University thin-film labs keep asking us for one machine that both sputters and evaporates onto single 100 mm wafers. Let's build 20 a year. It needs three magnetrons for standard 50.8 x 3.18 mm targets (two on DC at 600 V, 1 A, one on RF at 300 W) and two resistance-heated evaporators for 100 x 14 mm boats, which draw 150 A steadily and 225 A for a few minutes. They sputter or evaporate, never both at the same moment.

Users want to aim each magnetron at least 40° either side of upright. Under vacuum they want to change the wafer's height by 60 mm or more, turn it at 15 rpm or more and hold it at 250 °C. A source must be able to burn in without coating the wafer. Base pressure should be below 1e-3 Pa. The door has to open past 95°, and pumps and gauges should go on standard CF and KF flanges. Students run it, so nothing live may be within reach, and no source may start with the door open, without vacuum or without its cooling.

The labs have one single-phase 220 V, 32 A supply, and argon and oxygen on 6.35 mm tube. There's no cooling water and no compressed air. The machine has to roll into a goods lift 1.5 m deep, 1.25 m wide and 2.05 m high; bought units may travel separately and stand beside it. Everything together stays under 700 kg. We're a small vacuum fabrication shop: our mill takes nothing over half a metre, so keep the big machined pieces few, and we have no moulds or press tools.

**Design reasoning**

**What has to be held, moved and kept apart**

The worst loads come from air, heat and current. Over the door seal the atmosphere pushes with 476 x 511 mm x 0.101 MPa = 25 kN. Each DC magnetron sheds up to 600 W. A boat takes 225 A. Molten metal stays in a boat only if the boat is level, so everything deposits upward and the wafer hangs face down.

**1. A D-shaped chamber**

- A square box with 500 mm sides in 6 mm steel fails: 0.31 x 0.1 x 500²/6² = 215 MPa, against a yield of about 170. A full cylinder is strong but needs a curved neck for a wide door.
- I take a round back of 250 mm inside radius with straight sides 193 mm long, running to a flat door flange. As a strip held at both upright edges a side sees 0.75 x 0.1 x 193²/6² = 78 MPa. The round back gives a little, so the stress at the flange is higher and has to be tested. Floor and roof are 20 mm. All are 304L.
- The opening is 430 x 465 mm. The door is 30 mm 6061 plate with a 7 mm cord in a dovetail 5.4 deep, a 23% squeeze. Air pressure holds it shut; two swing bolts only start the seal.

**2. Sources on the floor, pump at the back**

Three magnetrons stand at 105 mm radius, 120° apart, and two boats at 150 mm between them. With their drives and current posts they fill the floor, so the pump can't go below. A CF200 gate valve and a 1200 l/s turbopump hang behind the chamber. Their 57 kg put about 150 N·m on the 206 x 3 mm port tube, only 1.6 MPa.

**3. Magnetrons that tilt with their hoses in air**

- Fixed heads can't be aimed, and bare hoses inside the chamber would put every water joint in vacuum. Each head therefore pivots on a hollow stalk with a small welded bellows at the joint. Water and power run inside, in air. One O-ring in each gun, under the cathode, still parts water from vacuum.
- Arc slots stop the tilt at 45° each way. The pivot stands 85 mm over the floor. An open shutter reaches 124.5 mm from the pivot, which leaves 5.5 mm under the wafer shutter at the lift's lowest stop.
- The cathode is an OFHC copper cup with water over the magnets. At 1 l/min, where its flow switch closes, 600 W warms the water by 9 K. The earthed shield stands 2 mm off the target ring, so no plasma burns behind it.

**4. Current posts**

The posts are copper, water-cooled from below and insulated from the floor by PEEK. The thinnest section is the M16 thread root round the 8.5 mm water bore, 87 mm²: 225/87 = 2.6 A/mm². The transformers sit in the bench below, which keeps the 120 mm² cables short.

**5. A wafer that turns, lifts and is heated**

- A shaft through sliding seals would wear and leak. Rotation passes instead through a closed can with a 1.5 mm wall, between two magnet rings that slip at 6 N·m. The motor gives 0.6 N·m x 5 = 3 N·m through an 18:90 belt, so it stalls before they slip.
- The lift carries the whole drive on a bellows. Air pulls it down with 360 N; the drive is rated 1500 N. A Tr20x4 screw has a 4° lead angle and holds without power. That pull acts 152 mm from the screw, 55 N·m, and the drive's own weight adds to it, so the guide rod nearer the stage gets a bush 107 mm long under its rim.
- The heater stands still on a tube through the hollow shaft, so its wires need no slip rings. A black 100 mm wafer at 250 °C radiates about 33 W a side; the element has 500 W.

**6. Shutters**

Every source has its own, turned by an air actuator. A wafer shutter at fixed height would stand more than 70 mm off at the top of the stroke and let vapour round it. Mine hangs from the lift and slides along a keyed spindle, so it stays 5 mm below the ring.

**7. One 32 A supply**

Guns and heater take 12.8 A, boats 8 (one is heated at a time), pump, compressor and chiller 11.5, turbopump 3.5, controls and lamps 2.7. Together that is 38.5 A, too much. With the boats off it is 30.5 A. The control program must keep the two kinds of source apart. Door switch, vacuum set point and four flow switches (three guns, the posts) report to an interlock board, which is to pull in the source contactor only when all are closed. The model has the bare board and its plugs' places, but not its circuit yet.

**8. Frame**

A welded frame of 40 x 40 x 2 tube carries a bench under the chamber and a 19-inch rack beside it. If the floor is uneven, two castors may carry the whole machine, up to 550 kg without the units beside it: 275 kg each if they share it evenly, against 350 rated. The chamber stands front left, so the castor there takes more. Its share has to be worked out from the centre of mass; over 350/550 = 64% it must be a stronger one.

Their 52 mm wheels could catch at the lift's sill, and that could tip the machine. Two loose steel plates, 300 x 300 x 6 mm, therefore travel with it and bridge a gap of up to 40 mm, one for the wheels of each side. Under one wheel, 32 mm wide and loaded with the full 350 kg, a plate sees 3430 x 40/4 / (32 x 6²/6) = 179 MPa, against a yield of 235. Both edges are bevelled over 60 mm, and a 12 mm bar underneath drops into the gap, so that the plate can't slide. The model doesn't have these plates.

**How it is made, at 20 a year**

- Chamber: laser-cut plate and one rolled wall, TIG-welded from inside so that no crevice faces the vacuum. Port holes, seal face and threads are cut after welding; the door flange starts with 3 mm of stock. Only this shell and the door need the large outside machine.
- Ports and rotary parts: turned, small flanges in one piece with their tubes, which saves a weld to leak-test.
- Panels: laser-cut and folded, with 7 mm holes for M5 screws, since welded tabs wander.
- Small blades, cheeks and covers: laser-cut 304 or 304L. Insulators: turned PEEK.
- Bought: pumps, valves, gauges, supplies, magnets, bearings, gun bellows, actuators, compressor and chiller.

**Order of assembly**

1. Weld and coat the frame; fit castors, bench units and deck.
2. Weld, polish and leak-test the chamber; bolt it to the deck; press in the spindle bushes.
3. Fit posts, then guns with their hoses already drawn down the stalks, then the shutter drives.
4. Build the lift, rotary drive, heater, ring and wafer shutter.
5. Hang the door, its hinge screws loose in oversize holes.
6. Fit ports, rack and pumping line; wire and plumb. Pump down, tighten the hinge with the door on its seat, test, and close the panels.

**Check against the brief**

- Wafer, targets, gun supplies, boats, CF and KF flanges, 6.35 mm gas tube: met, with a 101 mm wafer pocket, 51.3 mm target seats, two supplies of 600 V, 1 A and one of 300 W, boat posts 106 mm apart with 14.2 mm channels, CF40 to CF200, KF16 and KF40, and 6.35 mm gas fittings.
- Boat current, 150 A and briefly 225 A: met on paper; the circuit is sized for 180 A steady and 255 A for minutes, in one boat at a time.
- Aim, 40°: met, 45° each way.
- Height, 60 mm: met, 70 mm between limit switches.
- Rotation, 15 rpm: met, 20 rpm at 100 rpm of the motor.
- 250 °C: to be tested; designed for 300.
- Burn-in without coating the wafer: two shutters in the way; leakage round them to be tested.
- Below 1e-3 Pa: to be tested. At the pump's full speed it allows 0.012 mbar·l/s of gas, and screen and gate take some of that speed.
- Door, 95°: met, 110°.
- Goods lift, 1.5 x 1.25 x 2.05 m: met, about 1.36 x 1.10 m and 1.845 m high with the lift at its top stop.
- Mass: 590 kg estimated, perhaps 640 once every piece is counted, and 8 more for the two loose plates; to be weighed.
- Supply: 30.5 A of 32 on paper, if guns and boats stay apart; 1.5 A is left. Motors draw more as they start, so the current has to be measured at full load with the compressor starting.
- No house water or air: it brings its own chiller and compressor. Three guns, the heater, the turbopump and the chiller's own pump give up to 1.5 + 0.5 + 0.75 + 0.1 = 2.85 kW. With a boat at its peak, 255 A x 6 V = 1.53 kW, in place of the guns it is 1.53 + 0.5 + 0.75 + 0.1 = 2.88 kW, for a few minutes. A 520 W chiller moves at most about 3 x 0.52 = 1.6 kW, so mine takes 1.1 kW and is rated to move 3.1 kW. On paper that is enough in both cases. It has to be tested with the heater on and all three guns at full power.
- Live parts: met outside the chamber by earthed, screwed panels. With the door open the targets are within reach, and only the interlocks keep them dead.
- Interlocks: not shown until the board's circuit is drawn and tried with each switch open in turn. The one source contactor could weld shut and leave 600 V on, so a second must be added in series.
- Cost: not costed.

Weak spots, to be put right before release: the stage belt is unguarded, slow but able to pull 42 N. It must get a fixed cover over both pulleys, which rides with the lift and stays open toward the tower, whose top plate clears the large pulley by only 2.5 mm. This need is missed. How the cover passes the turning drum and the motor's bracket, and how it comes off for a new belt, have still to be worked out, and the model doesn't have it. The wall and turbopump branch has no flow switch. Without water the wall can burn a hand, so its return hose needs one too, in series with the other four. This need is missed. On the manifold a fifth switch would stand 26 mm from its neighbours, and their 22 mm hexagons leave 4 mm between them, no room for a spanner. Its place, its hose and its wires have still to be worked out, and the model doesn't have it. The chamber's straight sides and the wall round the heavy pump port need a strain and deflection check under vacuum.

design.py (build123d, millimetres) builds the pieces and their assembly, and ends with product, the parts list, where each made piece names the folder of its shop programs. Its other words: bodies: what moves as one, the first standing still; joins: how the copies of a body hold; joints: a tree, each at 0 in the pose drawn; stops: copies that meet at the end of a range; loops: pins that close a linkage; couples: gears, screws, belts and cables; springs: their two ends; cables: drawn only; order: each copy with the way it comes from, and how far; show: about six seconds of the product at work; beside: lies by the product; yearly: how many are made in a year; spec: the ratings, loads, sizes and flows of such a product; drives: what moves each axis; tools: tool points with their payload; unit: two parts of one bought reducer or screw; harnesses: wires and cables with their ends, holds and runs, cut to length. Part 1 of 8:

FILE: design.py
"""Three-magnetron sputter coater with two thermal evaporators."""
from functools import cache
from itertools import pairwise
from math import acos, atan2, cos, degrees, hypot, pi, radians, sin, tan

from build123d import *


# ---------------------------------------------------------------- sizes
# Frame; the origin lies on the floor under its front left corner
TUBE, TUBE_WALL, TUBE_R = 40, 2, 3
TUBE_VENT, VENT_FROM_END = 6, 100
BENCH_W, BENCH_D, BENCH_TOP = 690, 650, 692
RACK_W, FRAME_D, RACK_TOP = 566, 1020, 1494
FRAME_W = BENCH_W + RACK_W
BASE_Z, MID_RAIL_Z, SILL_Z = 80, 787, 692
BASE_TOP = BASE_Z + TUBE
BAY_W, BAY_H = RACK_W - 2 * TUBE, RACK_TOP - TUBE - BASE_TOP
BENCH_BAY_W, BENCH_BAY_H = BENCH_W - TUBE, BENCH_TOP - TUBE - BASE_TOP
FRONT_BAY, REAR_BAY, LONG_BAY = BENCH_D - 2 * TUBE, FRAME_D - BENCH_D - TUBE, FRAME_D - 2 * TUBE
HALF_BAY_H, STRIP_H = (BAY_H - TUBE) / 2, MID_RAIL_Z - SILL_Z - TUBE
RACK_X, RACK_Z = BENCH_W + RACK_W / 2, BASE_TOP + BAY_H / 2
SHEET, PANEL_GAP, PANEL_SUNK, PANEL_LIP, PANEL_EAR = 1.2, 1.5, 2.3, 14, 36
TAB, TAB_T, TAB_HOLE = 34, 5, 20
PANEL_HOLE = 7  # coarse for M5, to take up where the welded tabs fall
PAD, PAD_T, CASTOR_IN, CASTOR_HOLES, WHEEL_D, CASTOR_TRAIL = 76, 8, 45, 54, 52, 16
WHEEL_W, CASTOR_T, CASTOR_AXLE = 32, 4, 10
DECK_T, DECK_HOLE, LUG, LUG_T, LUG_HOLE = 15, 450, 60, 6, 20
DECK_TOP = BENCH_TOP + DECK_T
FLOOR_SHEET = 6
BULKHEADS = [(-214, -221), (-150, -221), (-90, -221), (135, -221), (175, -221)]  # water in, water out, air, argon, oxygen
OUTLET_H, OUTLETS = 34, [(250, 145 - 100 * k) for k in range(3)]
HOSE_HOLE, HOSE_HOLES, PLUG_L = 25, [(-75, -225), (-20, -225), (215, -225)], 40
PIERCINGS = {"wall": (8, (0, 4)), "feed": (4, (-4, -5)), "return": (4, (4, -5))}  # bores and places in the grommet that three water hoses share
GROMMETS, MAINS_GLAND, MAIN_BREAKER = [(35, 112), (35, -72)], (-123, 245), (-80, 248)
FAN_AT, FAN_HOLES = (0, 200), 105

# Rack: IEC 60297
U, RACK_PANEL_W, RACK_HOLES, RACK_PANEL_T, RACK_FACE = 44.45, 482.6, 465.1, 3, 3
RACK_ROWS = [("Top strip", 1), ("Screen plate", 6), ("Gauge controller", 2), ("Blank 1U", 1), ("DC supply", 2), ("Blank 1U", 1), ("DC supply", 2),
             ("Blank 1U", 1), ("RF generator", 3), ("Blank 1U", 1), ("Blank 2U", 2), ("Blank 1U", 1), ("Heat controller", 2), ("Blank 5U", 5)]
RACK_UNITS = sum(n for _, n in RACK_ROWS)
CASE_DEPTHS = {"Gauge controller": 260, "DC supply": 400, "RF generator": 450, "Heat controller": 260}
SCREEN_W, SCREEN_H, SCREEN_X, START_X = 360, 234, -4, 196
ANGLE, ANGLE_T, RUNNER_W, RUNNER_L, CASE_W = 20, 3, 40, 600, 430
RAIL_LEG, RACK_SLOT = 16, (10, 7)  # the rails leave 454 clear, where the standard asks 450
STRIP_SLOTS, STRIP_SLOT, STRIP_PITCH = 55, (28, 4), 8
EARTH_RING_TOP = 2.2  # a stud's collar and the ring terminal on it
GEAR_PLATE_H, GEAR_PLATE_Z, DIN_L, DIN_ROWS, DUCT_ROWS = 900, 800, 400, (330, 130, -70, -270), (410, 230, 30, -170)
DUCT_W, DUCT_H, DUCT_PITCH, SIDE_DUCT_W = 40, 60, 20, 36
LACING_W, LACING_T, LACING_PITCH, LACING_Y, TIE_MOUNT, TIE_MOUNT_H = 14, 3, 20, (515, 860), 19, 4.5
BOARD_AT, BOARD_SIZE, BOARD_T, BOARD_HOLES, STAND_OFF = (135, -270), (100, 70), 1.6, (90, 60), 15
BOARD_PLUGS = {"J1": (5, 27), "J2": (-26, -27), "J3": (0, -27), "J4": (26, -27)}  # panel, door switch, vacuum relay, flow switch

# Units on the bench floor: centre and screw spacing
TRANSFORMERS, TRANSFORMER_FEET, TRANSFORMER_STUDS, TRANSFORMER_FACE = [(300, 490), (570, 490)], (120, 130), [(-25, 157), (25, 157)], 47.5
MATCH_AT, MATCH_FEET = (510, 200), (280, 180)
ISLAND_AT, ISLAND_FEET, ISLAND_PORTS = (250, 330), (170, 0), [(16 * k, y) for k in range(-4, 5) for y in (-8, 8)]
ISLAND_SUPPLY, IDLE_PORTS = (-94, 18, 16), (10, 12, 14)
MANIFOLD_AT, MANIFOLD_L, MANIFOLD_FEET, GALLERIES = (170, 490), 198, (0, 218), [(-15, 16), (15, 16)]  # return, feed
PORT_PITCH, PORT_ROWS = 26, (-2, -3, -1, 1, 0, 3, 2)  # chiller, three guns, crystals, posts, wall: the flow switches stand two rows apart, with room for a spanner
MANIFOLD_OUTLET, MANIFOLD_INLET, *MANIFOLD_PORTS = [(x, PORT_PITCH * row) for row in PORT_ROWS for x, _ in GALLERIES]
WATCHED = (0, 2, 4, 8)  # the returns of the three guns and of the boat posts each have a flow switch
THROTTLED, ORIFICE = (11,), 2  # of 8 l/min at 1.2 bar from the chiller the wall is held to 1.3, which leaves 1.6 for each gun and for the posts
MAIN_PORTS, OPEN_PORTS = [MANIFOLD_INLET, MANIFOLD_OUTLET], [port for k, port in enumerate(MANIFOLD_PORTS) if k not in THROTTLED]
THROTTLED_PORTS, PORT_THREAD, MAIN_THREAD, SHORT_THREAD = [MANIFOLD_PORTS[k] for k in THROTTLED], 8, (7.5, 10), (5, 7)  # depths of thread and core
ISLAND_H, MANIFOLD_H, FITTING_L, BULKHEAD_L, FLOW_SWITCH_H = 68, 33, 20, 16, 56
MFCS, MFC_FEET, MFC_L, MFC_AXIS = [(230, 200), (230, 140)], (69, 18), 124, 12.7  # argon, oxygen
GAS_TUBE, GAS_BORE, GAS_BEND, GAS_SOCKET, GAS_BULKHEAD_L = 6.35, 4.55, 15, 15, 26  # quarter-inch tube in twin-ferrule fittings
GAS_TEE_OUT, GAS_TEE_UP, GAS_TEE_REACH = 50, 80, 27

# Vacuum flanges. CF (ISO 3669): outside, thickness, bolts, thread, circle, recess, knife, gasket bore
CF = {40: (70, 12.7, 6, 6, 58.7, 48.3, 41.9, 37), 63: (114, 17.5, 8, 8, 92.2, 82.5, 77.2, 63.7),
      100: (152, 20, 16, 8, 130.3, 120.6, 115.3, 101.8), 200: (254, 24.5, 24, 8, 231.8, 222.2, 216.9, 203.4)}
CF_TIP, CF_FLOOR, CF_SLOPE, CF_HOLES = 0.65, 1.2, tan(radians(20)), {6: 6.7, 8: 8.4}
# KF (ISO 2861): outside, recess, tube, bore, axis to face
KF = {16: (30, 17.2, 20, 16, 40), 40: (55, 41.2, 42, 38, 65)}
KF_RIM, KF_WEB, KF_SLOPE = 3, 3.9, tan(radians(15))

# Chamber; bearings round its axis count from +x toward +y
CX, CY = 306, 290
INNER_R, LID_R, ROOF_TOP = 250, 262, 1290
WALL, LID_T = 6, 20
OUTER_R, FLOOR_TOP = INNER_R + WALL, DECK_TOP + LID_T
WALL_H = ROOF_TOP - LID_T - FLOOR_TOP
SEAL_Y, FLANGE_T, OPENING_W, OPENING_H, OPENING_R = 72, 25, 430, 465, 12
NOSE = CY - SEAL_Y - FLANGE_T
HOLD_DOWN = [(-235, -160), (235, -160), (-228, 85), (228, 85), (0, 243)]
LIFTING, LIFTING_THREAD = [(-220, -160), (220, -160), (0, 225)], (8, 13.5)  # for eye bolts DIN 580 M8, whose shank is 13
PUMP_Z, PUMP_FACE, PUMP_TUBE, PUMP_BORE, PUMP_MOUTH = 990, 400, 206, 200, 226
SLANT, SLANT_R, SLANT_Z, SLANT_TUBE, SLANT_BORE, SLANT_L = 30, 339, 827, 104, 100, 103
SOCKET, WELD_PLAY = 8, 0.2  # a tube ends this far behind its flange's face, in a hole that is so much wider
LEFT_PORTS, RIGHT_PORTS, ROUGH_Z, LAMP_Z, SERVICE_Z = 138, 42, 930, 1095, 762
PORT_MOUTH, PORT_FACE, SERVICE_FACE, VENT_R, VENT_Z = 248, 300, 378, 297, 630
VENT_PIPE_L = SERVICE_Z - VENT_Z - 17
CHANNEL_W, CHANNEL_H, CHANNEL_BEVEL, WATER_W, WATER_H, WATER_END_R = 40, 10, 6, 22, 6, 7
RISERS, FRONT_RISER, LOW_LINK_Z, HIGH_LINK_Z = (18, 60, 120, 162), 95, 815, 1205
STAGE_PORT_H, SENSOR_PORT_H, SPARE_PORT_H = 40, 42, 92
SENSOR_R, SENSOR_ANGLES, SPARE_R, SPARE_ANGLE = 145, (240, 300), 108, 10
CRYSTAL_Z = 1040
OSCILLATOR, OSCILLATOR_JACK, OSCILLATORS = (56, 40, 22), 10, [(-156, -118, 210), (204, -115, 270)]  # places on the roof, and the bearing of the crystal's jack
STAGE_TUBE, SENSOR_TUBE = (64, 59), (40, 36)
GAS_INLET, GAS_HOLE, GAS_STUB, SPIGOT_HOLE = (0, -150), 12, 24, 20

# Door
DOOR_W, DOOR_H, DOOR_T, SKIN_T = 540, 575, 30, 2
DOOR_Z, DOOR_FRONT = ROOF_TOP - DOOR_H / 2, DOOR_T + SKIN_T
SEAL_W, SEAL_H, SEAL_R, SEAL_CORD, SEAL_DEPTH, SEAL_ROOT, SEAL_ENTRY = 476, 511, 25, 7, 5.4, 12, 12.5
SKIN_SCREWS = [(-230 + 98 * i, 79 * (j - 3.5)) for i in range(6) for j in range(8) if i in (0, 5) or j in (0, 7)]
LINER_W, LINER_H, LINER_T = 410, 445, 1
WINDOW_BORE, GLASS_D, GLASS_T, WINDOW_RING_D, WINDOW_CIRCLE, WINDOW_SEAT = 100, 120, 12, 156, 140, 19
WINDOW_KNOB_UP, WINDOW_SWING, STOP_R = 110, 70, 11
HANDLE_X, HANDLE_SPAN, HANDLE_OUT, HANDLE_D, HANDLE_R = 244, 128, 58, 10, 16
HINGE_X, HINGE_Y, HINGE_Z, KNUCKLE_R, HINGE_MID, HINGE_L, DOOR_SWING = 20, 66, 1027, 12, 222, 298, 110
HINGE_OFF, DOOR_STOP_X, PIN_D, PIN_THREAD, HINGE_BUSH, HINGE_BUSH_L = CX - DOOR_W / 2 - HINGE_X, -20, 10, 12, 12, 20
LEAF_W, LEAF_SCREW_X, LEAF_SCREWS = 42, 31, [50 * (k - 2.5) for k in range(6)]
BLOCK_HOLE = 7  # coarse, so that the hinge is set with the door pumped down on its seat
BLOCK_SCREW_Y, BLOCK_SCREWS = 81, [46 * (k - 2) for k in range(5)]
CLAMP_UP, CLAMP_OUT, CLAMP_Y, CLAMP_SWING, CLAMP_SCREWS = 158, 15, 85, 55, 28
SWITCH_GAP, HANDLE_BAR_W, HANDLE_BAR_T, HANDLE_POCKET = 1.5, 16, 4, (20, HANDLE_SPAN + 20, 8)
DETENT_R, DETENT_HOLE, PLUNGER_L, PLUNGER_BALL, KNOB_GAP = 20, 2.5, 14, 3.5, 0.2
EYE_D, EYE_T, BOLT_L, BOLT_THREAD, KNOB_THREAD = 18, 10, 75, 40, 33

# Lift
LIFT_X, ROD_SPAN, ROD_D, LIFT_UP, LIFT_DOWN = CX - 152, 112, 20, 4, 71  # at both stops a finger has 25 of room
TOWER_W, TOWER_D, TOWER_BASE_H, TOWER_TOP_Z, TOWER_TOP_T = 152, 60, 50, 1572, 20
TOWER_BASE_TOP, TOWER_SCREWS = ROOF_TOP + TOWER_BASE_H, (54, 38)
CARRIAGE_Z, CARRIAGE_T, CARRIAGE_D = 1513, 30, 56
NUT_CIRCLE, LONG_BUSH, STOP_PIN, BUSH_SEATS, NUT_SEAT = 39, 107, (-27, 20), (30, 38), 30.2
ROD_SEAT, ROD_SUNK, ROD_THREAD, SCREW_BEARING_SEAT = 20.02, 3, 20, 27.98  # H7 for the rods, P7 for the 6001 bearings
WIPER_D, WIPER_T = 25, 3
OVERRUN = 2.5  # from each limit switch to its stop, which leaves a stroke of 70
LANTERN_H, LANTERN_W, LANTERN_D, LANTERN_SCREWS, LANTERN_WINDOW, LANTERN_WINDOW_Z = 76, 60, 56, 48, (26, 46), 37
LANTERN_FLANGES, COUPLING_D, COUPLING_SCREWS = ((0, 8), (LANTERN_H - 10, LANTERN_H)), 22, (7, 33)
LANTERN_Z = TOWER_TOP_Z + TOWER_TOP_T
STRIP_SCREWS, LIMITS = (TOWER_BASE_TOP - 12, TOWER_TOP_Z + 10), (CARRIAGE_Z - LIFT_DOWN + OVERRUN, CARRIAGE_Z + CARRIAGE_T + LIFT_UP - OVERRUN)
STRIP_T, SWITCH_THREADS = 3, [(0, z - 15 - STRIP_SCREWS[0]) for z in LIMITS]

# Rotary drive and stage
BELLOWS_D, BELLOWS_BORE, BELLOWS_Z, BELLOWS_L, CUFF_D, WELD_LIP = 78, 56, 1366, 134, 66, 1.5
CAN_Z, CAN_H, CAN_D, CAN_THREAD = 1553, 128, 70, 10
DRUM_Z, DRUM_H, DRUM_D = 1582, 96, 114
NECK_H, NECK_BORE, COVER_H = 60, 35, 87
COVER_BORE, COVER_STEP_Z, COVER_FLAT, COVER_FLAT_Z, COVER_OUTLET, COVER_OUTLET_Z, COVER_GLAND_L = 26, 52, 19, 57, 12, 70, 22  # the gland's seat, M12x1.5
ROTOR_H, MAGNET_Z, MAGNET_H = 71, 1598, 38
ROTOR_Z = CAN_Z - CF_FLOOR + 17
BEARING_GRIP, BEARING_PLAY, SHAFT_BORE, HUB_THREAD, NUT_THREAD, STEM_THREAD, STEM_NUT_H = 0.02, 0.02, 18, 22, 10, 13, 8
GUIDE_ROOT, GUIDE_D, GUIDE_W, GUIDE_UP = 14.8, 17.8, 6, 8  # the ring that steadies the heater stem in the turning shaft
GROOVE_D, PULLEY_SCREW_Z, ROTOR_SCREW_Z, HUB_SCREW_Z = 3.3, 8, 12, 14
BRACKET_LEGS, BRACKET_T, BRACKET_W = (70, 100), 5, 60
BELT_Z, BELT_W, BELT_PITCH, BIG_TEETH, SMALL_TEETH, BELT_SPAN = 1614, 15, 5, 90, 18, 140.5  # HTD 5M, 575 long
MOTOR_W, MOTOR_HOLES, MOTOR_PILOT, MOTOR_FACE_Z, ARM_END = 57, 47.14, 38.1, 1606, 104  # NEMA 23
SHAFT_D, STEM_D, HUB_Z, RING_Z, RING_T, CAGE_D = 25, 16, 1145, 1020, 8, 140
HANGER_R, HANGER_ANGLES, HOLDER_D, WAFER_D = 64, (20, 160, 200, 340), 110, 100
HOLDER_T, HOLDER_SUNK, POCKET_D, POCKET_DEPTH, TONGUE_W, TONGUE_R = 4, 3, WAFER_D + 1, 3, 20, 92
WAFER_Z = RING_Z + RING_T - HOLDER_SUNK + HOLDER_T - POCKET_DEPTH
HEATER_Z, HEATER_H = RING_Z + 17, 42
HEATER_D, HEATER_T, HEATER_LID_T, HEATER_EYE, HEATER_CIRCLE = 104, 8, 2, 22, 68
SPACER_L, HEAT_SHIELD_D, HEAT_SHIELD_T = 14, 108, 1
ELEMENT_D, ELEMENT_RINGS, ELEMENT_GAP, TAIL_R, TAIL_H, PROBE_AT, PROBE_H = 2, (4, 12, 20, 28, 40, 48), 5, 4, 22, (0, -6.5), 10
STAGE_SHUTTER_R, STAGE_SHUTTER_ANGLE, STAGE_SHUTTER_Z, STAGE_SWING, ROOF_GLAND_H = 170, 50, RING_Z - 5, 55, 85
# The stage shutter rides with the lift: a carrier on a stay under the bellows head takes its slider along the keyed spindle
STAY_D, STAY_BORE, STAY_SEAT, STAGE_SPINDLE_Z, KEYWAY_W, KEYWAY_R, KEYWAY_L = 42, 38, 10, 1115, 4.05, 3, 115
CARRIER_Z, CARRIER_T, CARRIER_W, CARRIER_EYE, CARRIER_LUG, CARRIER_PINCH = 1238, 8, 34, 56, (42, 16), -35
SLIDER_D, SLIDER_L, SLIDER_NECK, SLIDER_RIM, SLIDER_SOCKET, SLIDER_PIN_Z, DROP_TUBE_D, DROP_TUBE_BORE = 24, 70, 16, 4, 14, 40, 14, 11

# Magnetron guns; heights in a head count from its pivot
GUN_R, GUN_ANGLES, GUN_LEAN, GUN_TILT = 105, (90, 210, 330), 22, 45
GUN_PIVOT = 85  # over the floor: at any tilt an open shutter stays 5 under the stage's, with the lift on its lower stop
STALK_D, GLAND_D, GUN_D, TARGET_D, TARGET_T = 25, 40, 70, 50.8, 3.18
FLEX, LOCK_R, YOKE_W, CHEEK_T, EAR_D, EAR_R, EAR_T = 18, 23, 42, 3, 14, 6, 6
YOKE_T, YOKE_FLOOR, GUN_CUFF, GUN_CUFF_BORE, YOKE_BUSH_BORE, YOKE_BUSH_GRIP = 12, 8, 19, 17, 14, 0.08
GUN_BASE_FLOOR, GUN_BASE_TOP, POLE_Z, CATHODE_Z, TARGET_Z, CATHODE_D = 5, 34, 38, 48, 72, 62
GUN_HOSE, GUN_HOSE_BORE, NIPPLE_HEX_H, NIPPLE_L, BARB_D, BARB_PITCH, HOSE_SLEEVE_D, HOSE_SLEEVE_LIP = 6, 4, 3, 11, 4.8, 3, 7.4, 0.5
CUP_D, CUP_H, RING_THREAD, INSULATOR_SEAL, CATHODE_SEAL, WATER_SLOTS = 43.5, 20.3, 60, (37, 2), (45, 2), [(0, -8.5), (0, 8.5)]
CENTRE_MAGNET_D, RING_MAGNET, MAGNET_SEAT = 14, (33, 43, 20), (14.3, 1)
WATER_GAP, GUIDE_HOLE, GUIDE_HOLES = 2.2, 6, [(0, -11.7), (0, 11.7)]
STACK_R, STACK_ANGLES, SHIELD_SCREW_Z, SHIELD_ANGLES = 27.5, (28, 152, 208, 332), 29, (0, 120, 240)
STACK_COVER, STACK_COVER_ARC, STACK_COVER_T, STACK_COVER_ANGLES = (42, 68), 80, 1, (-10, 10)
STALK_L, BOX_W, BOX_H, BOX_SEAT, BOX_SOCKET_Z, NIPPLES, POWER_HOLE = 175, 36, 50, 12, -30, [(0, -5), (0, 5)], (-6, 0)
BOX_BORE, BOX_FLOOR, BUNG_SEAT, DRAIN_D, DRAIN_Z = 22, 5, 19, 5, -43
GUN_SHUTTER_OFF, GUN_SHUTTER_Z, SHUTTER_SWING, BRACKET_SCREWS = 52, 88, 90, [(-8, 30), (8, 30)]  # the ground shield lifts off past the open blade

# Evaporators and shutter drives
BOAT_R, BOAT_ANGLES, BOAT_Z, BOAT_L, BOAT_W, BOAT_T, POST_SPAN, POST_HOLE, BUSH_T = 150, (30, 150), 95, 100, 14, 0.3, 106, 26, 6
N_THREAD, N_PITCH, N_JACK_L, N_PLUG_L, DC_JACK, RF_JACK, MATCH_JACKS = 15.88, 1.058, 18, 28, (-170, 0), (-60, 0), [(80, 70), (-80, 70)]  # type N, 5/8-24
LUG_W, LUG_REACH, LUG_BARREL, LUG_L, BUNG_HOLES = 28, 30, 21, 36, [(1, -4), (1, 4)]
POST_END, POST_BORE, POST_BORE_TOP, LUG_ROOM, HEAD_D, HEAD_THREAD, HEAD_L, HEAD_FLAT, HEAD_OUTLET_Z, DIP_SEAT = -75, 8.5, 20, 4, 28, 14, 30, 11, -10, -22
BUSH_SEAL, POST_SEAL = (29, 2.5), (19, 2.5)
BAFFLE_X, BAFFLE_FOOT, BAFFLE_L, BAFFLE_T, BAFFLE_SCREWS = 30, 28, 60, 1, [(12, -18), (12, 18)]
BAFFLE_SPAN, BAFFLE_WING_Z, BAFFLE_H, BAFFLE_NOTCH = 120, 5, 123, (56, 13)
BOAT_SHUTTER_OFF, BOAT_SHUTTER_Z, BOAT_ARM = 50, 126, 70
SPINDLE_D, HUB_H, DRIVE_DROP, ACTUATOR_H, ACTUATOR_SCREWS, ACTUATOR_PORTS = 10, 12, 60, 34, 29, [(0, -10), (0, 10)]
SPINDLE_PLAY, FLAT_R, FLAT_L, KNOB_BORE, KNOB_SCREW_Z, KNOB_THREAD_R, STOP_GROOVE, GLAND_TOP, GLAND_SHOULDER = 0.06, 4, 11, 20, 13, 13, 5, 3, 20 - DRIVE_DROP
WINDOW_SPINDLE_L, WINDOW_SEALS, ROOF_SEALS = 65, (23, 33), (240, 250)
SEAL_BORE, SPINDLE_BUSH, SPINDLE_BUSH_L, THRUST_FACE = 10.2, 12, 6, 0.5  # every spindle runs in two bushes, clear of the bore that its O-rings seal in
# Shutter knobs: diameter, height, swing, and the place of a ball plunger
KNOBS = {"window": (54, 34, WINDOW_SWING, (DETENT_R, 0)), "roof": (38, 44, STAGE_SWING)}
# Shutter blades: disc, arm, spindle, and the thickness if it isn't 1
BLADES = {"window": (WINDOW_BORE + 14, WINDOW_KNOB_UP, SPINDLE_D), "stage": (130, STAGE_SHUTTER_R, SPINDLE_D, 2), "gun": (GUN_D, GUN_SHUTTER_OFF, 6), "boat": (70, BOAT_ARM, SPINDLE_D)}

# Pumping line and the units on the floor
GATE_T, GATE_D, GATE_STROKE, ION_PORT, GATE_AIR = 70, 216, 215, (80, 75, -202), [(-62, 0, -535), (-62, 0, -595)]
GATE_CYLINDER, REEDS, REED_L = 84, [(26, -530), (15, -596)], 26  # shut, open
TURBO_L, TURBO_OUTLET, TURBO_GAUGE = 272, (0, 190, -165), (-75, 190, 135)
TURBO_WATER, TURBO_SOCKET = [(-22, 250, -98), (22, 250, -98)], (70, 190, -150)
TEE_AT, POPPET_LIFT = (21, 800, 590), {16: 6, 40: 14}
VALVE_STAY_W, VALVE_STAY_T, VALVE_SEAT_W, U_BOLT_X, U_BOLT_D, U_BOLT_LEG = 32, 8, 24, 34, 6, 48
VANE_PUMP_AT, VANE_INLET, VANE_EXHAUST, EXHAUST_SOCKET, VANE_GLAND = (-254, 22), (0, 262, 232), (8, 400, 222), 22, (-68, 70, 188)
COMPRESSOR_AT, COMPRESSOR_AXIS, TANK_D, TANK_Z = (-234, 595), 308, 164, 108
CHILLER_AT, CHILLER = (760, 1335), (580, 380, 740)

# Screws: head diameter, head height, key
CAP = {3: (5.5, 3, 2.5), 4: (7, 4, 3), 5: (8.5, 5, 4), 6: (10, 6, 5), 8: (13, 8, 6), 10: (16, 10, 8)}
BUTTON = {3: (5.7, 1.65, 2), 4: (7.6, 2.2, 2.5), 5: (9.5, 2.75, 3), 6: (10.5, 3.3, 4)}
CLEAR = {3: 3.4, 4: 4.5, 5: 5.5, 6: 6.6, 8: 9, 10: 11}
SCREW_VENT = {3: 0.8, 4: 1, 5: 1.2}
COARSE = {3: 0.5, 4: 0.7, 5: 0.8, 6: 1, 8: 1.25, 10: 1.5, 12: 1.75}
TAP_DRILL = {3: 2.5, 4: 3.3, 5: 4.2, 6: 5, 8: 6.8, 10: 8.5, 12: 10.2}
DRILL_POINT, DOWEL_GRIP = tan(radians(20)) / 2, 0.02  # height of a 140 degree point per mm of drill; dowel holes are reamed so much under size

UP, DOWN, RIGHT, LEFT, BACK, FRONT = (0, 0, 1), (0, 0, -1), (1, 0, 0), (-1, 0, 0), (0, 1, 0), (0, -1, 0)
CUT = Mode.SUBTRACT


# ---------------------------------------------------------------- patterns and features
def polar(r, angle):
    return r * cos(radians(angle)), r * sin(radians(angle))


def circle_of(d, n, start=0):
    return [polar(d / 2, start + 360 * k / n) for k in range(n)]


def corners(w, h, centre=(0, 0)):
    """Four points of a rectangle, or two if one side is nil."""
    return sorted({(centre[0] + i * w / 2, centre[1] + j * h / 2) for i in (-1, 1) for j in (-1, 1)})


def facing(origin, way):
    """A plane whose z is `way`; on an upright face its y points up."""
    across = Vector(UP).cross(Vector(way))
    return Plane(origin, x_dir=across if across.length > 1e-6 else RIGHT, z_dir=way)


def level(z):
    return Plane.XY.offset(z)


def radial(r, angle, z):
    return facing((*polar(r, angle), z), (*polar(1, angle), 0))


def block(x, y, z, mode=Mode.ADD):
    with Locations((sum(x) / 2, sum(y) / 2, sum(z) / 2)):
        Box(abs(x[1] - x[0]), abs(y[1] - y[0]), abs(z[1] - z[0]), mode=mode)


def slab(w, h, z, r=0, at=((0, 0),), on=Plane.XY, mode=Mode.ADD):
    """Rectangles with corner radius r, from z[0] to z[1] over a plane."""
    with BuildSketch(on.offset(z[0])) as outline, Locations(*at):
        RectangleRounded(w, h, r) if r else Rectangle(w, h)
    extrude(outline.sketch, z[1] - z[0], dir=on.z_dir, mode=mode)


def boss(d, z, at=((0, 0),), on=Plane.XY, mode=Mode.ADD):
    with BuildSketch(on.offset(z[0])) as outline, Locations(*at):
        Circle(d / 2)
    extrude(outline.sketch, z[1] - z[0], dir=on.z_dir, mode=mode)


def drill(d, z, at=((0, 0),), on=Plane.XY):
    boss(d, z, at, on, CUT)


def hexagon(flats, z, at=((0, 0),), on=Plane.XY, mode=Mode.ADD):
    with BuildSketch(on.offset(z[0])) as outline, Locations(*at):
        RegularPolygon(flats / 2, 6, major_radius=False)
    extrude(outline.sketch, z[1] - z[0], dir=on.z_dir, mode=mode)


def prism(points, z, on=Plane.XY, mode=Mode.ADD):
    with BuildSketch(on.offset(z[0])) as outline:
        Polygon(*points, align=None)
    extrude(outline.sketch, z[1] - z[0], dir=on.z_dir, mode=mode)


def turned(profile, on=Plane.XY, mode=Mode.ADD, arc=360):
    """A profile of (diameter, z) revolved about the plane's z; a third figure chamfers that corner."""
    points, outline = [Vector(d / 2, z) for d, z, *_ in profile], []
    for before, corner, after, (_, _, *bevel) in zip(points[-1:] + points, points, points[1:] + points, profile):
        outline += [corner + (other - corner).normalized() * bevel[0] for other in (before, after)] if bevel else [corner]
    with BuildSketch(Plane(on.origin, x_dir=on.x_dir, z_dir=-on.y_dir)) as half:
        Polygon(*outline, align=None)
    revolve(half.sketch, Axis(on.origin, on.z_dir), arc, mode=mode)


@cache
def blind_hole(d, depth, core, end):
    with BuildPart() as room:
        turned([(0, 0), (d, 0), (d, -depth), (core, -depth), (core, -end), (0, -end - DRILL_POINT * core)])
    return room.part


def tap(d, depth, at=((0, 0),), on=Plane.XY):
    """Blind threads in a face that looks along the plane's z; the core hole goes two pitches deeper."""
    with Locations(on), Locations(*at):
        add(blind_hole(d, depth, TAP_DRILL[d], depth + 2 * COARSE[d]), mode=CUT)


def tap_under(d, depth, at=((0, 0),), z=0):
    tap(d, depth, [(x, -y) for x, y in at], facing((0, 0, z), DOWN))


def ream(d, depth, at=((0, 0),), on=Plane.XY):
    with Locations(on), Locations(*at):
        add(blind_hole(d, depth, round(d - 0.2, 1), depth + 1), mode=CUT)


def lead_in(d, z, at=((0, 0),), size=0.5):
    """Chamfers the mouths of holes in a face that looks up."""
    with Locations(*[(x, y, z - size / 2) for x, y in at]):
        Cone(d / 2, d / 2 + size, size, mode=CUT)


def bush_seat(on, depth=SPINDLE_BUSH_L):
    """Seat for a spindle's bush in a face that looks along the plane's z, with a lead-in for the O-rings under it."""
    turned([(0, 0), (SPINDLE_BUSH, 0), (SPINDLE_BUSH, -depth), (SEAL_BORE + 0.6, -depth), (SEAL_BORE, -depth - 0.3), (0, -depth - 0.3)], on, CUT)


def arc_slot(r, start, sweep_angle, width, z):
    with BuildSketch(level(z[0])) as slot:
        with BuildLine(mode=Mode.PRIVATE):
            centre_line = CenterArc((0, 0), r, start, sweep_angle)
        SlotArc(centre_line, width)
    extrude(slot.sketch, z[1] - z[0], dir=UP, mode=CUT)


def bent_rod(d, points, r, bore=0):
    with BuildLine() as path:
        FilletPolyline(*points, radius=r)
    with BuildSketch(Plane(points[0], z_dir=Vector(points[1]) - Vector(points[0]))) as section:
        Circle(d / 2)
        if bore:
            Circle(bore / 2, mode=CUT)
    sweep(section.sketch, path.wire())


def corrugated(rings):
    """A wall that runs from circle to circle, each given as (diameter, plane), and closes on itself."""
    edges = [Edge.make_circle(d / 2, plane) for d, plane in rings]
    add(Solid(Shell([Face.make_surface_from_curves(a, b) for a, b in zip(edges, edges[1:] + edges[:1])])), clean=False)


def face_groove(bore, cord, z, way=-1):
    """Groove for an O-ring on a flat face: 25% squeeze."""
    turned([(bore, z), (bore + 2.7 * cord, z), (bore + 2.7 * cord, z + way * 0.75 * cord), (bore, z + way * 0.75 * cord)], mode=CUT)


def cf_bolts(size):
    return circle_of(CF[size][4], CF[size][2], 180 / CF[size][2])


def cf_face(size, on=Plane.XY, tapped=0):
    """Knife edge and bolt holes of a CF face that looks along the plane's z; tapped: the depth of threaded holes."""
    _, thick, _, thread, _, recess, knife, _ = CF[size]
    turned([(0, 0), (0, -CF_FLOOR), (knife - 0.4, -CF_FLOOR), (knife, -CF_TIP), (recess, -CF_TIP - (recess - knife) / 2 * CF_SLOPE, 0.35), (recess, 0)], on, CUT)
    if tapped in (0, thick):
        drill(thread if tapped else CF_HOLES[thread], (-thick, 0), cf_bolts(size), on)
    else:
        tap(thread, tapped, cf_bolts(size), on)


def kf_stub(size, length, on=Plane.XY):
    """A KF flange that looks along the plane's z, with its tube behind it, not yet bored."""
    outside, recess, tube, _, _ = KF[size]
    back = KF_RIM + (outside - tube) / 2 * KF_SLOPE
    turned([(0, -2.5), (recess, -2.5), (recess, 0), (outside, 0), (outside, -KF_RIM), (tube, -back), (tube, -length), (0, -length)], on)


# ---------------------------------------------------------------- standard parts
@cache
def make_cap_screw(d, length):
    head, high, key = CAP[d]
    with BuildPart() as screw:
        turned([(0, -length), (0.8 * d, -length), (d, 0.1 * d - length), (d, 0), (head, 0), (head, 0.9 * high), (0.9 * head, high), (0, high)])
        hexagon(key, (0.45 * high, high), mode=CUT)
    return screw.part


@cache
def make_button_screw(d, length):
    head, high, key = BUTTON[d]
    with BuildPart() as screw:
        turned([(0, -length), (0.8 * d, -length), (d, 0.1 * d - length), (d, 0), (head, 0), (head, 0.15 * high), (0.9 * head, 0.4 * high), (0.5 * head, high), (0, high)])
        hexagon(key, (0.4 * high, high), mode=CUT)
    return screw.part


@cache
def make_sunk_screw(d, length):
    with BuildPart() as screw:
        turned([(0, -length), (0.8 * d, -length), (d, 0.1 * d - length), (d, -0.62 * d), (2.24 * d, 0), (0, 0)])
        hexagon(BUTTON[d][2], (-0.45 * d, 0), mode=CUT)
    return screw.part


def countersink(d, z, at):
    with Locations(*[(x, y, z - 0.31 * d) for x, y in at]):
        Cone(d / 2, 1.12 * d, 0.62 * d, mode=CUT)


@cache
def make_flange_bolt():
    with BuildPart() as bolt:
        hexagon(13, (0, 5.3))
        boss(8, (-40, 0))
    return bolt.part


@cache
def make_set_screw(d, length):
    with BuildPart() as screw:
        turned([(0, -length), (0.78 * d, -length), (d, 0.12 * d - length), (d, 0), (0, 0)])
        hexagon(d / 2, (-0.39 * length, 0), mode=CUT)
    return screw.part


@cache
def make_nut(d, flats, high):
    with BuildPart() as nut:
        hexagon(flats, (0, high))
        drill(d, (0, high))
    return nut.part


def make_dome_nut():
    with BuildPart() as nut:
        hexagon(16, (0, 8))
        boss(15.2, (8, 20))
        fillet(nut.edges().sort_by(Axis.Z)[-1], 7.3)
        drill(10, (0, 12))
    return nut.part


def make_wing_nut():
    with BuildPart() as nut:
        turned([(0, 0), (10, 0), (8, 6.5), (0, 6.5)])
        for side in (-1, 1):
            prism([(side * x, z) for x, z in ((3.5, 2.3), (4.6, 2.3), (9.5, 6), (12.5, 11.5), (8.5, 13), (3.5, 6.5))], (-1, 1), Plane.XZ)
        drill(5, (0, 6.5))
    return nut.part


@cache
def make_ring(bore, outside, high):
    """Washers, spacers, ring magnets and, with no bore, discs."""
    with BuildPart() as ring:
        boss(outside, (0, high))
        if bore:
            drill(bore, (0, high))
    return ring.part


def make_dowel(d, length):
    with BuildPart() as dowel:
        turned([(0, 0), (d, 0, 0.1 * d), (d, length, 0.1 * d), (0, length)])
    return dowel.part


def make_stud(d, length):
    with BuildPart() as stud:
        boss(d, (-length, 0))
    return stud.part


def make_vented(make, d, length):
    """A screw that is drilled through, so that its blind hole traps no air in the vacuum."""
    plain = make(d, length)
    with BuildPart() as screw:
        add(plain)
        drill(SCREW_VENT[d], (-length, d))
    return screw.part


def race_land(bore, outside, part=0.32):
    return bore + part * (outside - bore)


def ball_track(bore, outside, wide, play=0):
    # The balls of a deep-groove bearing go with its inner ring, as a ridge
    land, crest = race_land(bore, outside) + play, race_land(bore, outside, 0.6) + play
    return [(land, 0), (land, 0.3 * wide), (crest, 0.4 * wide), (crest, 0.6 * wide), (land, 0.7 * wide), (land, wide)]


def make_inner_race(bore, outside, wide):
    with BuildPart() as race:
        turned([(bore, 0), *ball_track(bore, outside, wide), (bore, wide)])
    return race.part


def make_outer_race(bore, outside, wide):
    with BuildPart() as race:
        turned([(outside, 0), (outside, wide), *ball_track(bore, outside, wide, 0.1)[::-1]])
    return race.part


@cache
def make_o_ring(bore, cord):
    with BuildPart() as ring:
        Torus((bore + cord) / 2, cord / 2)
    return ring.part


def make_cf_gasket(size):
    """Copper gasket with the bite of both knife edges."""
    recess, knife, bore = CF[size][5:]
    upper = [(bore, 1), (knife - 0.3, 1), (knife, CF_TIP), (knife + 2 * (1 - CF_TIP) / CF_SLOPE, 1), (recess - 0.15, 1)]
    with BuildPart() as gasket:
        turned(upper + [(d, -z) for d, z in reversed(upper)])
    return gasket.part


def make_kf_ring(size):
    """Centring ring with its O-ring as squeezed."""
    lip = KF[size][1] - 0.2
    upper = [(lip - 1.6, KF_WEB / 2 + 2), (lip, KF_WEB / 2 + 2), (lip, KF_WEB / 2), (lip + 10, KF_WEB / 2), (lip + 12, 0.7)]
    with BuildPart() as ring:
        turned(upper + [(d, -z) for d, z in reversed(upper)])
    return ring.part


def make_kf_clamp(size, with_bolt):
    """One jaw of a hinged clamp; the one toward -y carries the swing bolt and its wing nut."""
    outside, _, tube, _, _ = KF[size]
    rim, bore, r = KF_WEB / 2 + KF_RIM, tube + 3, outside / 2 + 6
    upper = [(outside + 4.5, rim - 2.25 * KF_SLOPE), (bore, rim + (outside - bore) / 2 * KF_SLOPE), (bore, 8), (2 * r - 4, 8), (2 * r, 6)]
    with BuildPart() as jaw:
        turned(upper + [(d, -z) for d, z in reversed(upper)])
        slab(12, 18, (-6, 6), 4, [(-r - 3, 0)])
        slab(15, 16, (-6, 6), 2, [(r + 5, 0)])
        block((0, r + 13), (-1, 1), (-8, 8), CUT)
        split(bisect_by=Plane.XZ, keep=Keep.TOP if with_bolt else Keep.BOTTOM)
        if with_bolt:
            boss(5, (-8, 8), [(r + 7, 0)], Plane.XZ)
            boss(9, (8, 18), [(r + 7, 0)], Plane.XZ)
            prism([(-14, -4), (-26, -12), (-29, -8), (-20, 0), (-29, 8), (-26, 12), (-14, 4)], (r + 6, r + 8), Plane.YZ)
        else:
            drill(5, (-8, 0), [(r + 7, 0)], Plane.XZ)
    return jaw.part


# ---------------------------------------------------------------- frame and panels
def make_tube(length, mitred=False):
    """Square tube along x; a mitred one has its long side toward -y."""
    with BuildPart() as tube:
        with BuildSketch(Plane.YZ):
            RectangleRounded(TUBE, TUBE, TUBE_R)
            RectangleRounded(TUBE - 2 * TUBE_WALL, TUBE - 2 * TUBE_WALL, TUBE_R - TUBE_WALL, mode=CUT)
        extrude(amount=length / 2, both=True)
        for end in (-1, 1) if mitred else ():
            split(bisect_by=Plane((end * (length - TUBE) / 2, 0, 0), z_dir=(-end, -1, 0)))
        drill(TUBE_VENT, (-TUBE / 2, 0), tube_vent(length))
    return tube.part


def tube_vent(length):
    return [(length / 2 - VENT_FROM_END, 0)]


def make_gusset(side, thick, hole_at, hole):
    """Corner plate that carries a panel or the deck."""
    with BuildPart() as gusset:
        prism([(0, 0), (side, 0), (side, hole_at + 4), (hole_at + 4, side), (0, side)], (-thick, 0))
        drill(hole, (-thick, 0), [(hole_at, hole_at)])
    return gusset.part


def make_castor_pad():
    with BuildPart() as pad:
        slab(PAD, PAD, (0, PAD_T), 5)
        drill(6, (0, PAD_T), corners(CASTOR_HOLES, CASTOR_HOLES))
    return pad.part


def make_castor_fork():
    top, axle, inside = BASE_Z - PAD_T, (CASTOR_TRAIL, WHEEL_D / 2), WHEEL_W / 2 + 0.5
    with BuildPart() as fork:
        slab(CASTOR_HOLES + 16, CASTOR_HOLES + 16, (top - CASTOR_T, top), 6)
        drill(CLEAR[6], (top - CASTOR_T, top), corners(CASTOR_HOLES, CASTOR_HOLES))
        boss(52, (top - 14, top - CASTOR_T))
        for side in (-1, 1):
            prism([(-15, top - 14), (15, top - 14), (axle[0] + 10, axle[1] - 9), (axle[0] - 9, axle[1] - 9)], sorted((side * inside, side * (inside + CASTOR_T))), Plane.XZ)
        boss(CASTOR_AXLE, (-inside - CASTOR_T - 2.5, inside + CASTOR_T + 2.5), [axle], Plane.XZ)
        prism([(15, top - 14), (15, top - 11), (40, top - 15), (58, top - 25), (58, top - 28), (39, top - 18)], (-11, 11), Plane.XZ)  # brake pedal
    return fork.part


def make_castor_wheel():
    with BuildPart() as wheel:
        boss(WHEEL_D, (-WHEEL_W / 2, WHEEL_W / 2))
        fillet(wheel.edges().filter_by(GeomType.CIRCLE), 4)
        drill(CASTOR_AXLE + 0.1, (-WHEEL_W / 2, WHEEL_W / 2))
    return wheel.part


DECK_BOLTS = corners(BENCH_BAY_W - 2 * LUG_HOLE, FRONT_BAY - 2 * LUG_HOLE, (TUBE + BENCH_BAY_W / 2, BENCH_D / 2))
UNIT_SCREWS = [p for at, feet in ((MATCH_AT, MATCH_FEET), (ISLAND_AT, ISLAND_FEET), (MANIFOLD_AT, MANIFOLD_FEET), *((t, TRANSFORMER_FEET) for t in TRANSFORMERS)) for p in corners(*feet, at)]
MFC_SCREWS = [(x + k * MFC_FEET[0] / 2, y + k * MFC_FEET[1] / 2) for x, y in MFCS for k in (-1, 1)]


def make_deck():
    with BuildPart() as deck:
        block((0, BENCH_W - 1), (0, BENCH_D), (0, DECK_T))
        chamber = Plane((CX, CY, 0))
        drill(DECK_HOLE, (0, DECK_T), on=chamber)
        block((CX - DECK_HOLE / 2, CX + DECK_HOLE / 2), (0, CY - NOSE), (0, DECK_T))
        drill(KF[16][0] + 4, (0, DECK_T), [polar(VENT_R, LEFT_PORTS)], chamber)
        drill(CLEAR[10], (0, DECK_T), HOLD_DOWN, chamber)
        drill(8, (0, DECK_T - 3), DECK_BOLTS)
    return deck.part


def make_bench_floor():
    with BuildPart() as floor:
        block((TUBE, BENCH_W), (TUBE, BENCH_D - TUBE), (-FLOOR_SHEET, 0))
        drill(6, (-FLOOR_SHEET, 0), UNIT_SCREWS)
        drill(CLEAR[4], (-FLOOR_SHEET, 0), MFC_SCREWS)
    return floor.part


def panel_screws(w, h):
    """A low strip hangs on two screws, any other panel on four."""
    return corners(w - 2 * TAB_HOLE, h - 2 * TAB_HOLE) if h > 2 * TAB else corners(w - 2 * TAB_HOLE, 0, (0, TAB_HOLE - h / 2))


def tray(bay_w, bay_h, t=SHEET):
    """A panel for a bay of the frame: its face at z = 0, four lips folded inward, flat ears for the screws."""
    w, h = bay_w - 2 * PANEL_GAP, bay_h - 2 * PANEL_GAP
    slab(w, h, (-t, 0), 2)
    slab(w - 2 * PANEL_EAR, 6 * t, (-t, 0), at=corners(0, h), mode=CUT)
    slab(6 * t, h - 2 * PANEL_EAR, (-t, 0), at=corners(w, 0), mode=CUT)
    for plane, across, along in ((Plane.XZ, w, h), (Plane.YZ, h, w)):
        with BuildSketch(plane) as section:
            with Locations((0, -PANEL_LIP)):
                RectangleRounded(across, 2 * PANEL_LIP, 2 * t)
                RectangleRounded(across - 2 * t, 2 * (PANEL_LIP - t), t, mode=CUT)
                Rectangle(across, PANEL_LIP, align=(Align.CENTER, Align.MAX), mode=CUT)
        extrude(section.sketch, along / 2 - PANEL_EAR - 1.5 * t, both=True)
    drill(PANEL_HOLE, (-t, 0), panel_screws(bay_w, bay_h))


def louvres(columns, rows):
    with BuildSketch() as slots, Locations(*[(20 * (k - (columns - 1) / 2), y) for k in range(columns) for y in rows]):
        SlotOverall(40, 6, rotation=60)
    extrude(slots.sketch, -SHEET, mode=CUT)


def make_panel(w, h):
    with BuildPart() as panel:
        tray(w, h)
    return panel.part


def make_bench_side_panel():
    with BuildPart() as panel:
        tray(FRONT_BAY, BENCH_BAY_H)
        drill(14.5, (-SHEET, 0), BULKHEADS)
    return panel.part


OUTLET_SCREWS = [p for at in OUTLETS for p in corners(60, 0, at)]


def make_bench_rear_panel():
    with BuildPart() as panel:
        tray(BENCH_BAY_W, BENCH_BAY_H)
        drill(30, (-SHEET, 0), OUTLETS)
        drill(CLEAR[4], (-SHEET, 0), OUTLET_SCREWS)
        drill(HOSE_HOLE, (-SHEET, 0), HOSE_HOLES)
    return panel.part


def make_vent_panel():
    with BuildPart() as panel:
        tray(REAR_BAY, HALF_BAY_H)
        louvres(12, (20, 75, 130))
    return panel.part


def make_mains_panel():
    with BuildPart() as panel:
        tray(REAR_BAY, HALF_BAY_H)
        drill(50, (-SHEET, 0), GROMMETS)
        drill(20.5, (-SHEET, 0), [MAINS_GLAND])
        slab(20, 46, (-SHEET, 0), at=[MAIN_BREAKER], mode=CUT)
        drill(CLEAR[4], (-SHEET, 0), corners(0, 64, MAIN_BREAKER))
    return panel.part


def make_fan_panel():
    with BuildPart() as panel:
        tray(BAY_W, HALF_BAY_H)
        for k, length in enumerate((60, 88, 104, 112, 112, 104, 88, 60)):
            slab(length, 8, (-SHEET, 0), 3, [(FAN_AT[0], FAN_AT[1] + 13 * (k - 3.5))], mode=CUT)
        drill(CLEAR[4], (-SHEET, 0), corners(FAN_HOLES, FAN_HOLES, FAN_AT))
    return panel.part


def make_strip_panel():
    with BuildPart() as panel:
        slab(FRONT_BAY - 2 * PANEL_GAP, STRIP_H - 2 * PANEL_GAP, (-SHEET, 0), 2)
        drill(PANEL_HOLE, (-SHEET, 0), panel_screws(FRONT_BAY, STRIP_H))
    return panel.part


def make_grommet(hole, bore):
    with BuildPart() as grommet:
        turned([(bore, 3), (hole + 5, 3), (hole + 9, 0), (hole, 0), (hole, -SHEET), (hole + 3, -SHEET), (hole, -4), (bore, -4)])
    return grommet.part


def make_pierced_grommet():
    with BuildPart() as grommet:
        add(make_grommet(HOSE_HOLE, 0))
        for bore, place in PIERCINGS.values():
            drill(bore, (-4, 3), [place])
    return grommet.part


def make_bulkhead(bore):
    with BuildPart() as union:
        hexagon(17, (0, 6))
        boss(14, (-BULKHEAD_L, BULKHEAD_L))
        drill(bore, (-BULKHEAD_L, BULKHEAD_L))
    return union.part


def tube_nut(on):
    """The nut and socket of a twin-ferrule fitting whose mouth looks along the plane's z."""
    hexagon(14, (-13, -2), on=on)
    boss(12, (-2, 0), on=on)
    drill(GAS_TUBE, (-GAS_SOCKET, 0), on=on)


def make_gas_bulkhead():
    with BuildPart() as union:
        boss(11, (-GAS_BULKHEAD_L, 20))
        boss(14, (-11, 0))
        hexagon(17, (0, 5))
        tube_nut(level(20))
        drill(GAS_TUBE, (-GAS_BULKHEAD_L, GAS_SOCKET - GAS_BULKHEAD_L))
        drill(GAS_BORE, (-GAS_BULKHEAD_L, 20))
    return union.part


def make_ferrule_nut():
    with BuildPart() as nut:
        tube_nut(level(3))
        drill(11, (-10, 0))
    return nut.part


def make_mains_gland():
    with BuildPart() as gland:
        turned([(0, -10), (20, -10), (20, 8), (24, 8), (24, 18), (18, 25), (0, 25)])
        hexagon(24, (0, 5))
        drill(13, (-10, 25))
    return gland.part


def make_main_breaker():
    with BuildPart() as breaker:
        slab(36, 80, (-62, -SHEET))
        slab(19, 45, (-SHEET, 4))
        slab(14, 9, (4, 13), 2, [(0, 6)])
        drill(4, (-10, -SHEET), corners(0, 64))
    return breaker.part


def plug_blades(z, mode):
    """Three flat blades to GB 1002."""
    for centre, lean in (((0, 10.3), 0), (polar(7.9, 210), -30), (polar(7.9, 330), 30)):
        slab(1.5, 6.4, z, on=Plane(centre).rotated((0, 0, lean)), mode=mode)


def make_outlet():
    with BuildPart() as outlet:
        slab(86, 86, (0, OUTLET_H - 1), 4)
        chamfer(outlet.edges().group_by(Axis.Z)[-1], 2)
        slab(52, 52, (OUTLET_H - 1, OUTLET_H), 2)
        drill(4, (0, 10), corners(60, 0))
        plug_blades((OUTLET_H - 20, OUTLET_H), CUT)
    return outlet.part

def make_mains_plug():
    with BuildPart() as plug:
        turned([(0, 0), (38, 0), (38, 5), (32, 8), (28, 22), (14, 27), (11, PLUG_L), (0, PLUG_L)])
        plug_blades((-18, 0), Mode.ADD)
    return plug.part


def make_fan():
    with BuildPart() as fan:
        slab(120, 120, (-25, 0), 6)
        drill(114, (-25, 0))
        boss(42, (-25, 0))
        for angle in range(0, 360, 72):
            prism([polar(18, angle), polar(58, angle + 10), polar(58, angle + 40), polar(18, angle + 50)], (-14, -12))
        drill(4, (-25, 0), corners(FAN_HOLES, FAN_HOLES))
    return fan.part


# ---------------------------------------------------------------- rack; a unit's face lies at z = 0, its case toward -z
def rack_holes(units):
    return corners(RACK_HOLES, units * U - 12.7)


def angle_bar(wide, high, length):
    """Its corner lies on the y axis."""
    prism([(0, 0), (wide, 0), (wide, ANGLE_T), (ANGLE_T, ANGLE_T), (ANGLE_T, high), (0, high)], (-length / 2, length / 2), Plane.XZ)


RACK_THREADS = [((BAY_W - RACK_HOLES) / 2, (k - (RACK_UNITS - 1) / 2) * U + y) for k in range(RACK_UNITS) for _, y in rack_holes(1)[:2]]


def make_rack_rail():
    with BuildPart() as rail:
        angle_bar(RAIL_LEG, RAIL_LEG, BAY_H)
        drill(6, (0, ANGLE_T), RACK_THREADS)
    return rail.part


def make_runner():
    with BuildPart() as runner:
        angle_bar(RUNNER_W, ANGLE, RUNNER_L)
    return runner.part


def make_lacing_bar():
    """Across the rack; the bundles that hang from the units are tied to it."""
    with BuildPart() as bar:
        slab(BAY_W, LACING_W, (0, LACING_T))
        slab(8, 6, (0, LACING_T), 1, [(LACING_PITCH * (k + 0.5), 0) for k in range(-10, 10)], mode=CUT)
    return bar.part


def make_tie_mount():
    """The bundle lies along x, and the tie passes under the bridge."""
    with BuildPart() as mount:
        slab(TIE_MOUNT, TIE_MOUNT, (0, 1.5))
        slab(11, 6, (1.5, TIE_MOUNT_H))
        slab(6, 6, (1.5, 3.2), mode=CUT)
    return mount.part


def rack_plate(units):
    slab(RACK_PANEL_W, units * U - 0.8, (-RACK_PANEL_T, 0), 1.5)
    with BuildSketch() as slots, Locations(*rack_holes(units)):
        SlotOverall(*RACK_SLOT)
    extrude(slots.sketch, -RACK_PANEL_T, mode=CUT)


def rack_case(units, depth):
    rack_plate(units)
    slab(CASE_W, units * U - 4, (-depth, -RACK_PANEL_T))


def ear_seams(units):
    """Where the rack ears meet a unit's front."""
    slab(1, units * U, (-0.6, 0), at=corners(CASE_W + 8, 0), mode=CUT)


def make_blank(units):
    with BuildPart() as blank:
        rack_plate(units)
    return blank.part


def make_top_strip():
    """The fan draws its air through this grille."""
    with BuildPart() as strip:
        rack_plate(1)
        with BuildSketch(), GridLocations(STRIP_PITCH, 0, STRIP_SLOTS, 1):
            SlotOverall(*STRIP_SLOT, rotation=90)
        extrude(amount=-RACK_PANEL_T, mode=CUT)
    return strip.part


SCREEN_SCREWS = corners(SCREEN_W - 12, SCREEN_H - 60, (SCREEN_X, 0))


def make_screen_plate():
    with BuildPart() as plate:
        rack_plate(6)
        slab(SCREEN_W - 27, SCREEN_H - 27, (-RACK_PANEL_T, 0), 2, [(SCREEN_X, 0)], mode=CUT)
        drill(CLEAR[4], (-RACK_PANEL_T, 0), SCREEN_SCREWS)
        drill(16.2, (-RACK_PANEL_T, 0), [(START_X, 0)])
    return plate.part


def make_touch_computer():
    with BuildPart() as computer:
        slab(SCREEN_W, SCREEN_H, (0, 9), 3)
        slab(SCREEN_W - 28, SCREEN_H - 28, (-45, 0), 3)
        slab(318, 176, (7, 9), at=[(0, -6)], mode=CUT)
        slab(SCREEN_W, 2, (8, 9), at=[(0, 88), (0, -101)], mode=CUT)
        drill(4, (0, 7), corners(SCREEN_W - 12, SCREEN_H - 60))
    return computer.part


@cache
def make_display(w, h):
    with BuildPart() as glass:
        slab(w, h, (-2, 0))
    return glass.part


def make_start_button():
    with BuildPart() as button:
        turned([(0, -30), (16, -30), (16, 0), (19, 0), (17, 2), (12, 2), (12, 3), (0, 3)])
    return button.part


GAUGE_READOUTS, DC_READOUT, RF_READOUT, HEAT_READOUT = [(-105, 17), (61, 17)], (-84, 2), (-69, 2), (-72, 2)
RF_KEYS = [(50, 21), (72, 21), (50, -16), (72, -16), (99, -16), (122, -16), (150, 21), (186, 21), (168, 2), (150, -16), (186, -16)]
GAUGE_SWITCH, DC_SWITCH, RF_SWITCH, HEAT_SWITCH, RF_HANDLES, RF_FACE_SCREWS = (182, -12), (140, -12), (-182, -10), (162, 2), 430, corners(400, 112)


def make_gauge_controller():
    with BuildPart() as unit:
        rack_case(2, CASE_DEPTHS["Gauge controller"])
        ear_seams(2)
        slab(110, 32, (0, 1.5), 2, GAUGE_READOUTS)  # bezels
        slab(102, 24, (-2, 1.5), at=GAUGE_READOUTS, mode=CUT)
        slab(22, 30, (-2, 0), at=[GAUGE_SWITCH], mode=CUT)
        boss(9, (0, 2), [(x, -21) for x in (-79, -55, -31, 14, 35)])
        boss(4, (0, 1), corners(16, 12, (-22, 17)))
    return unit.part
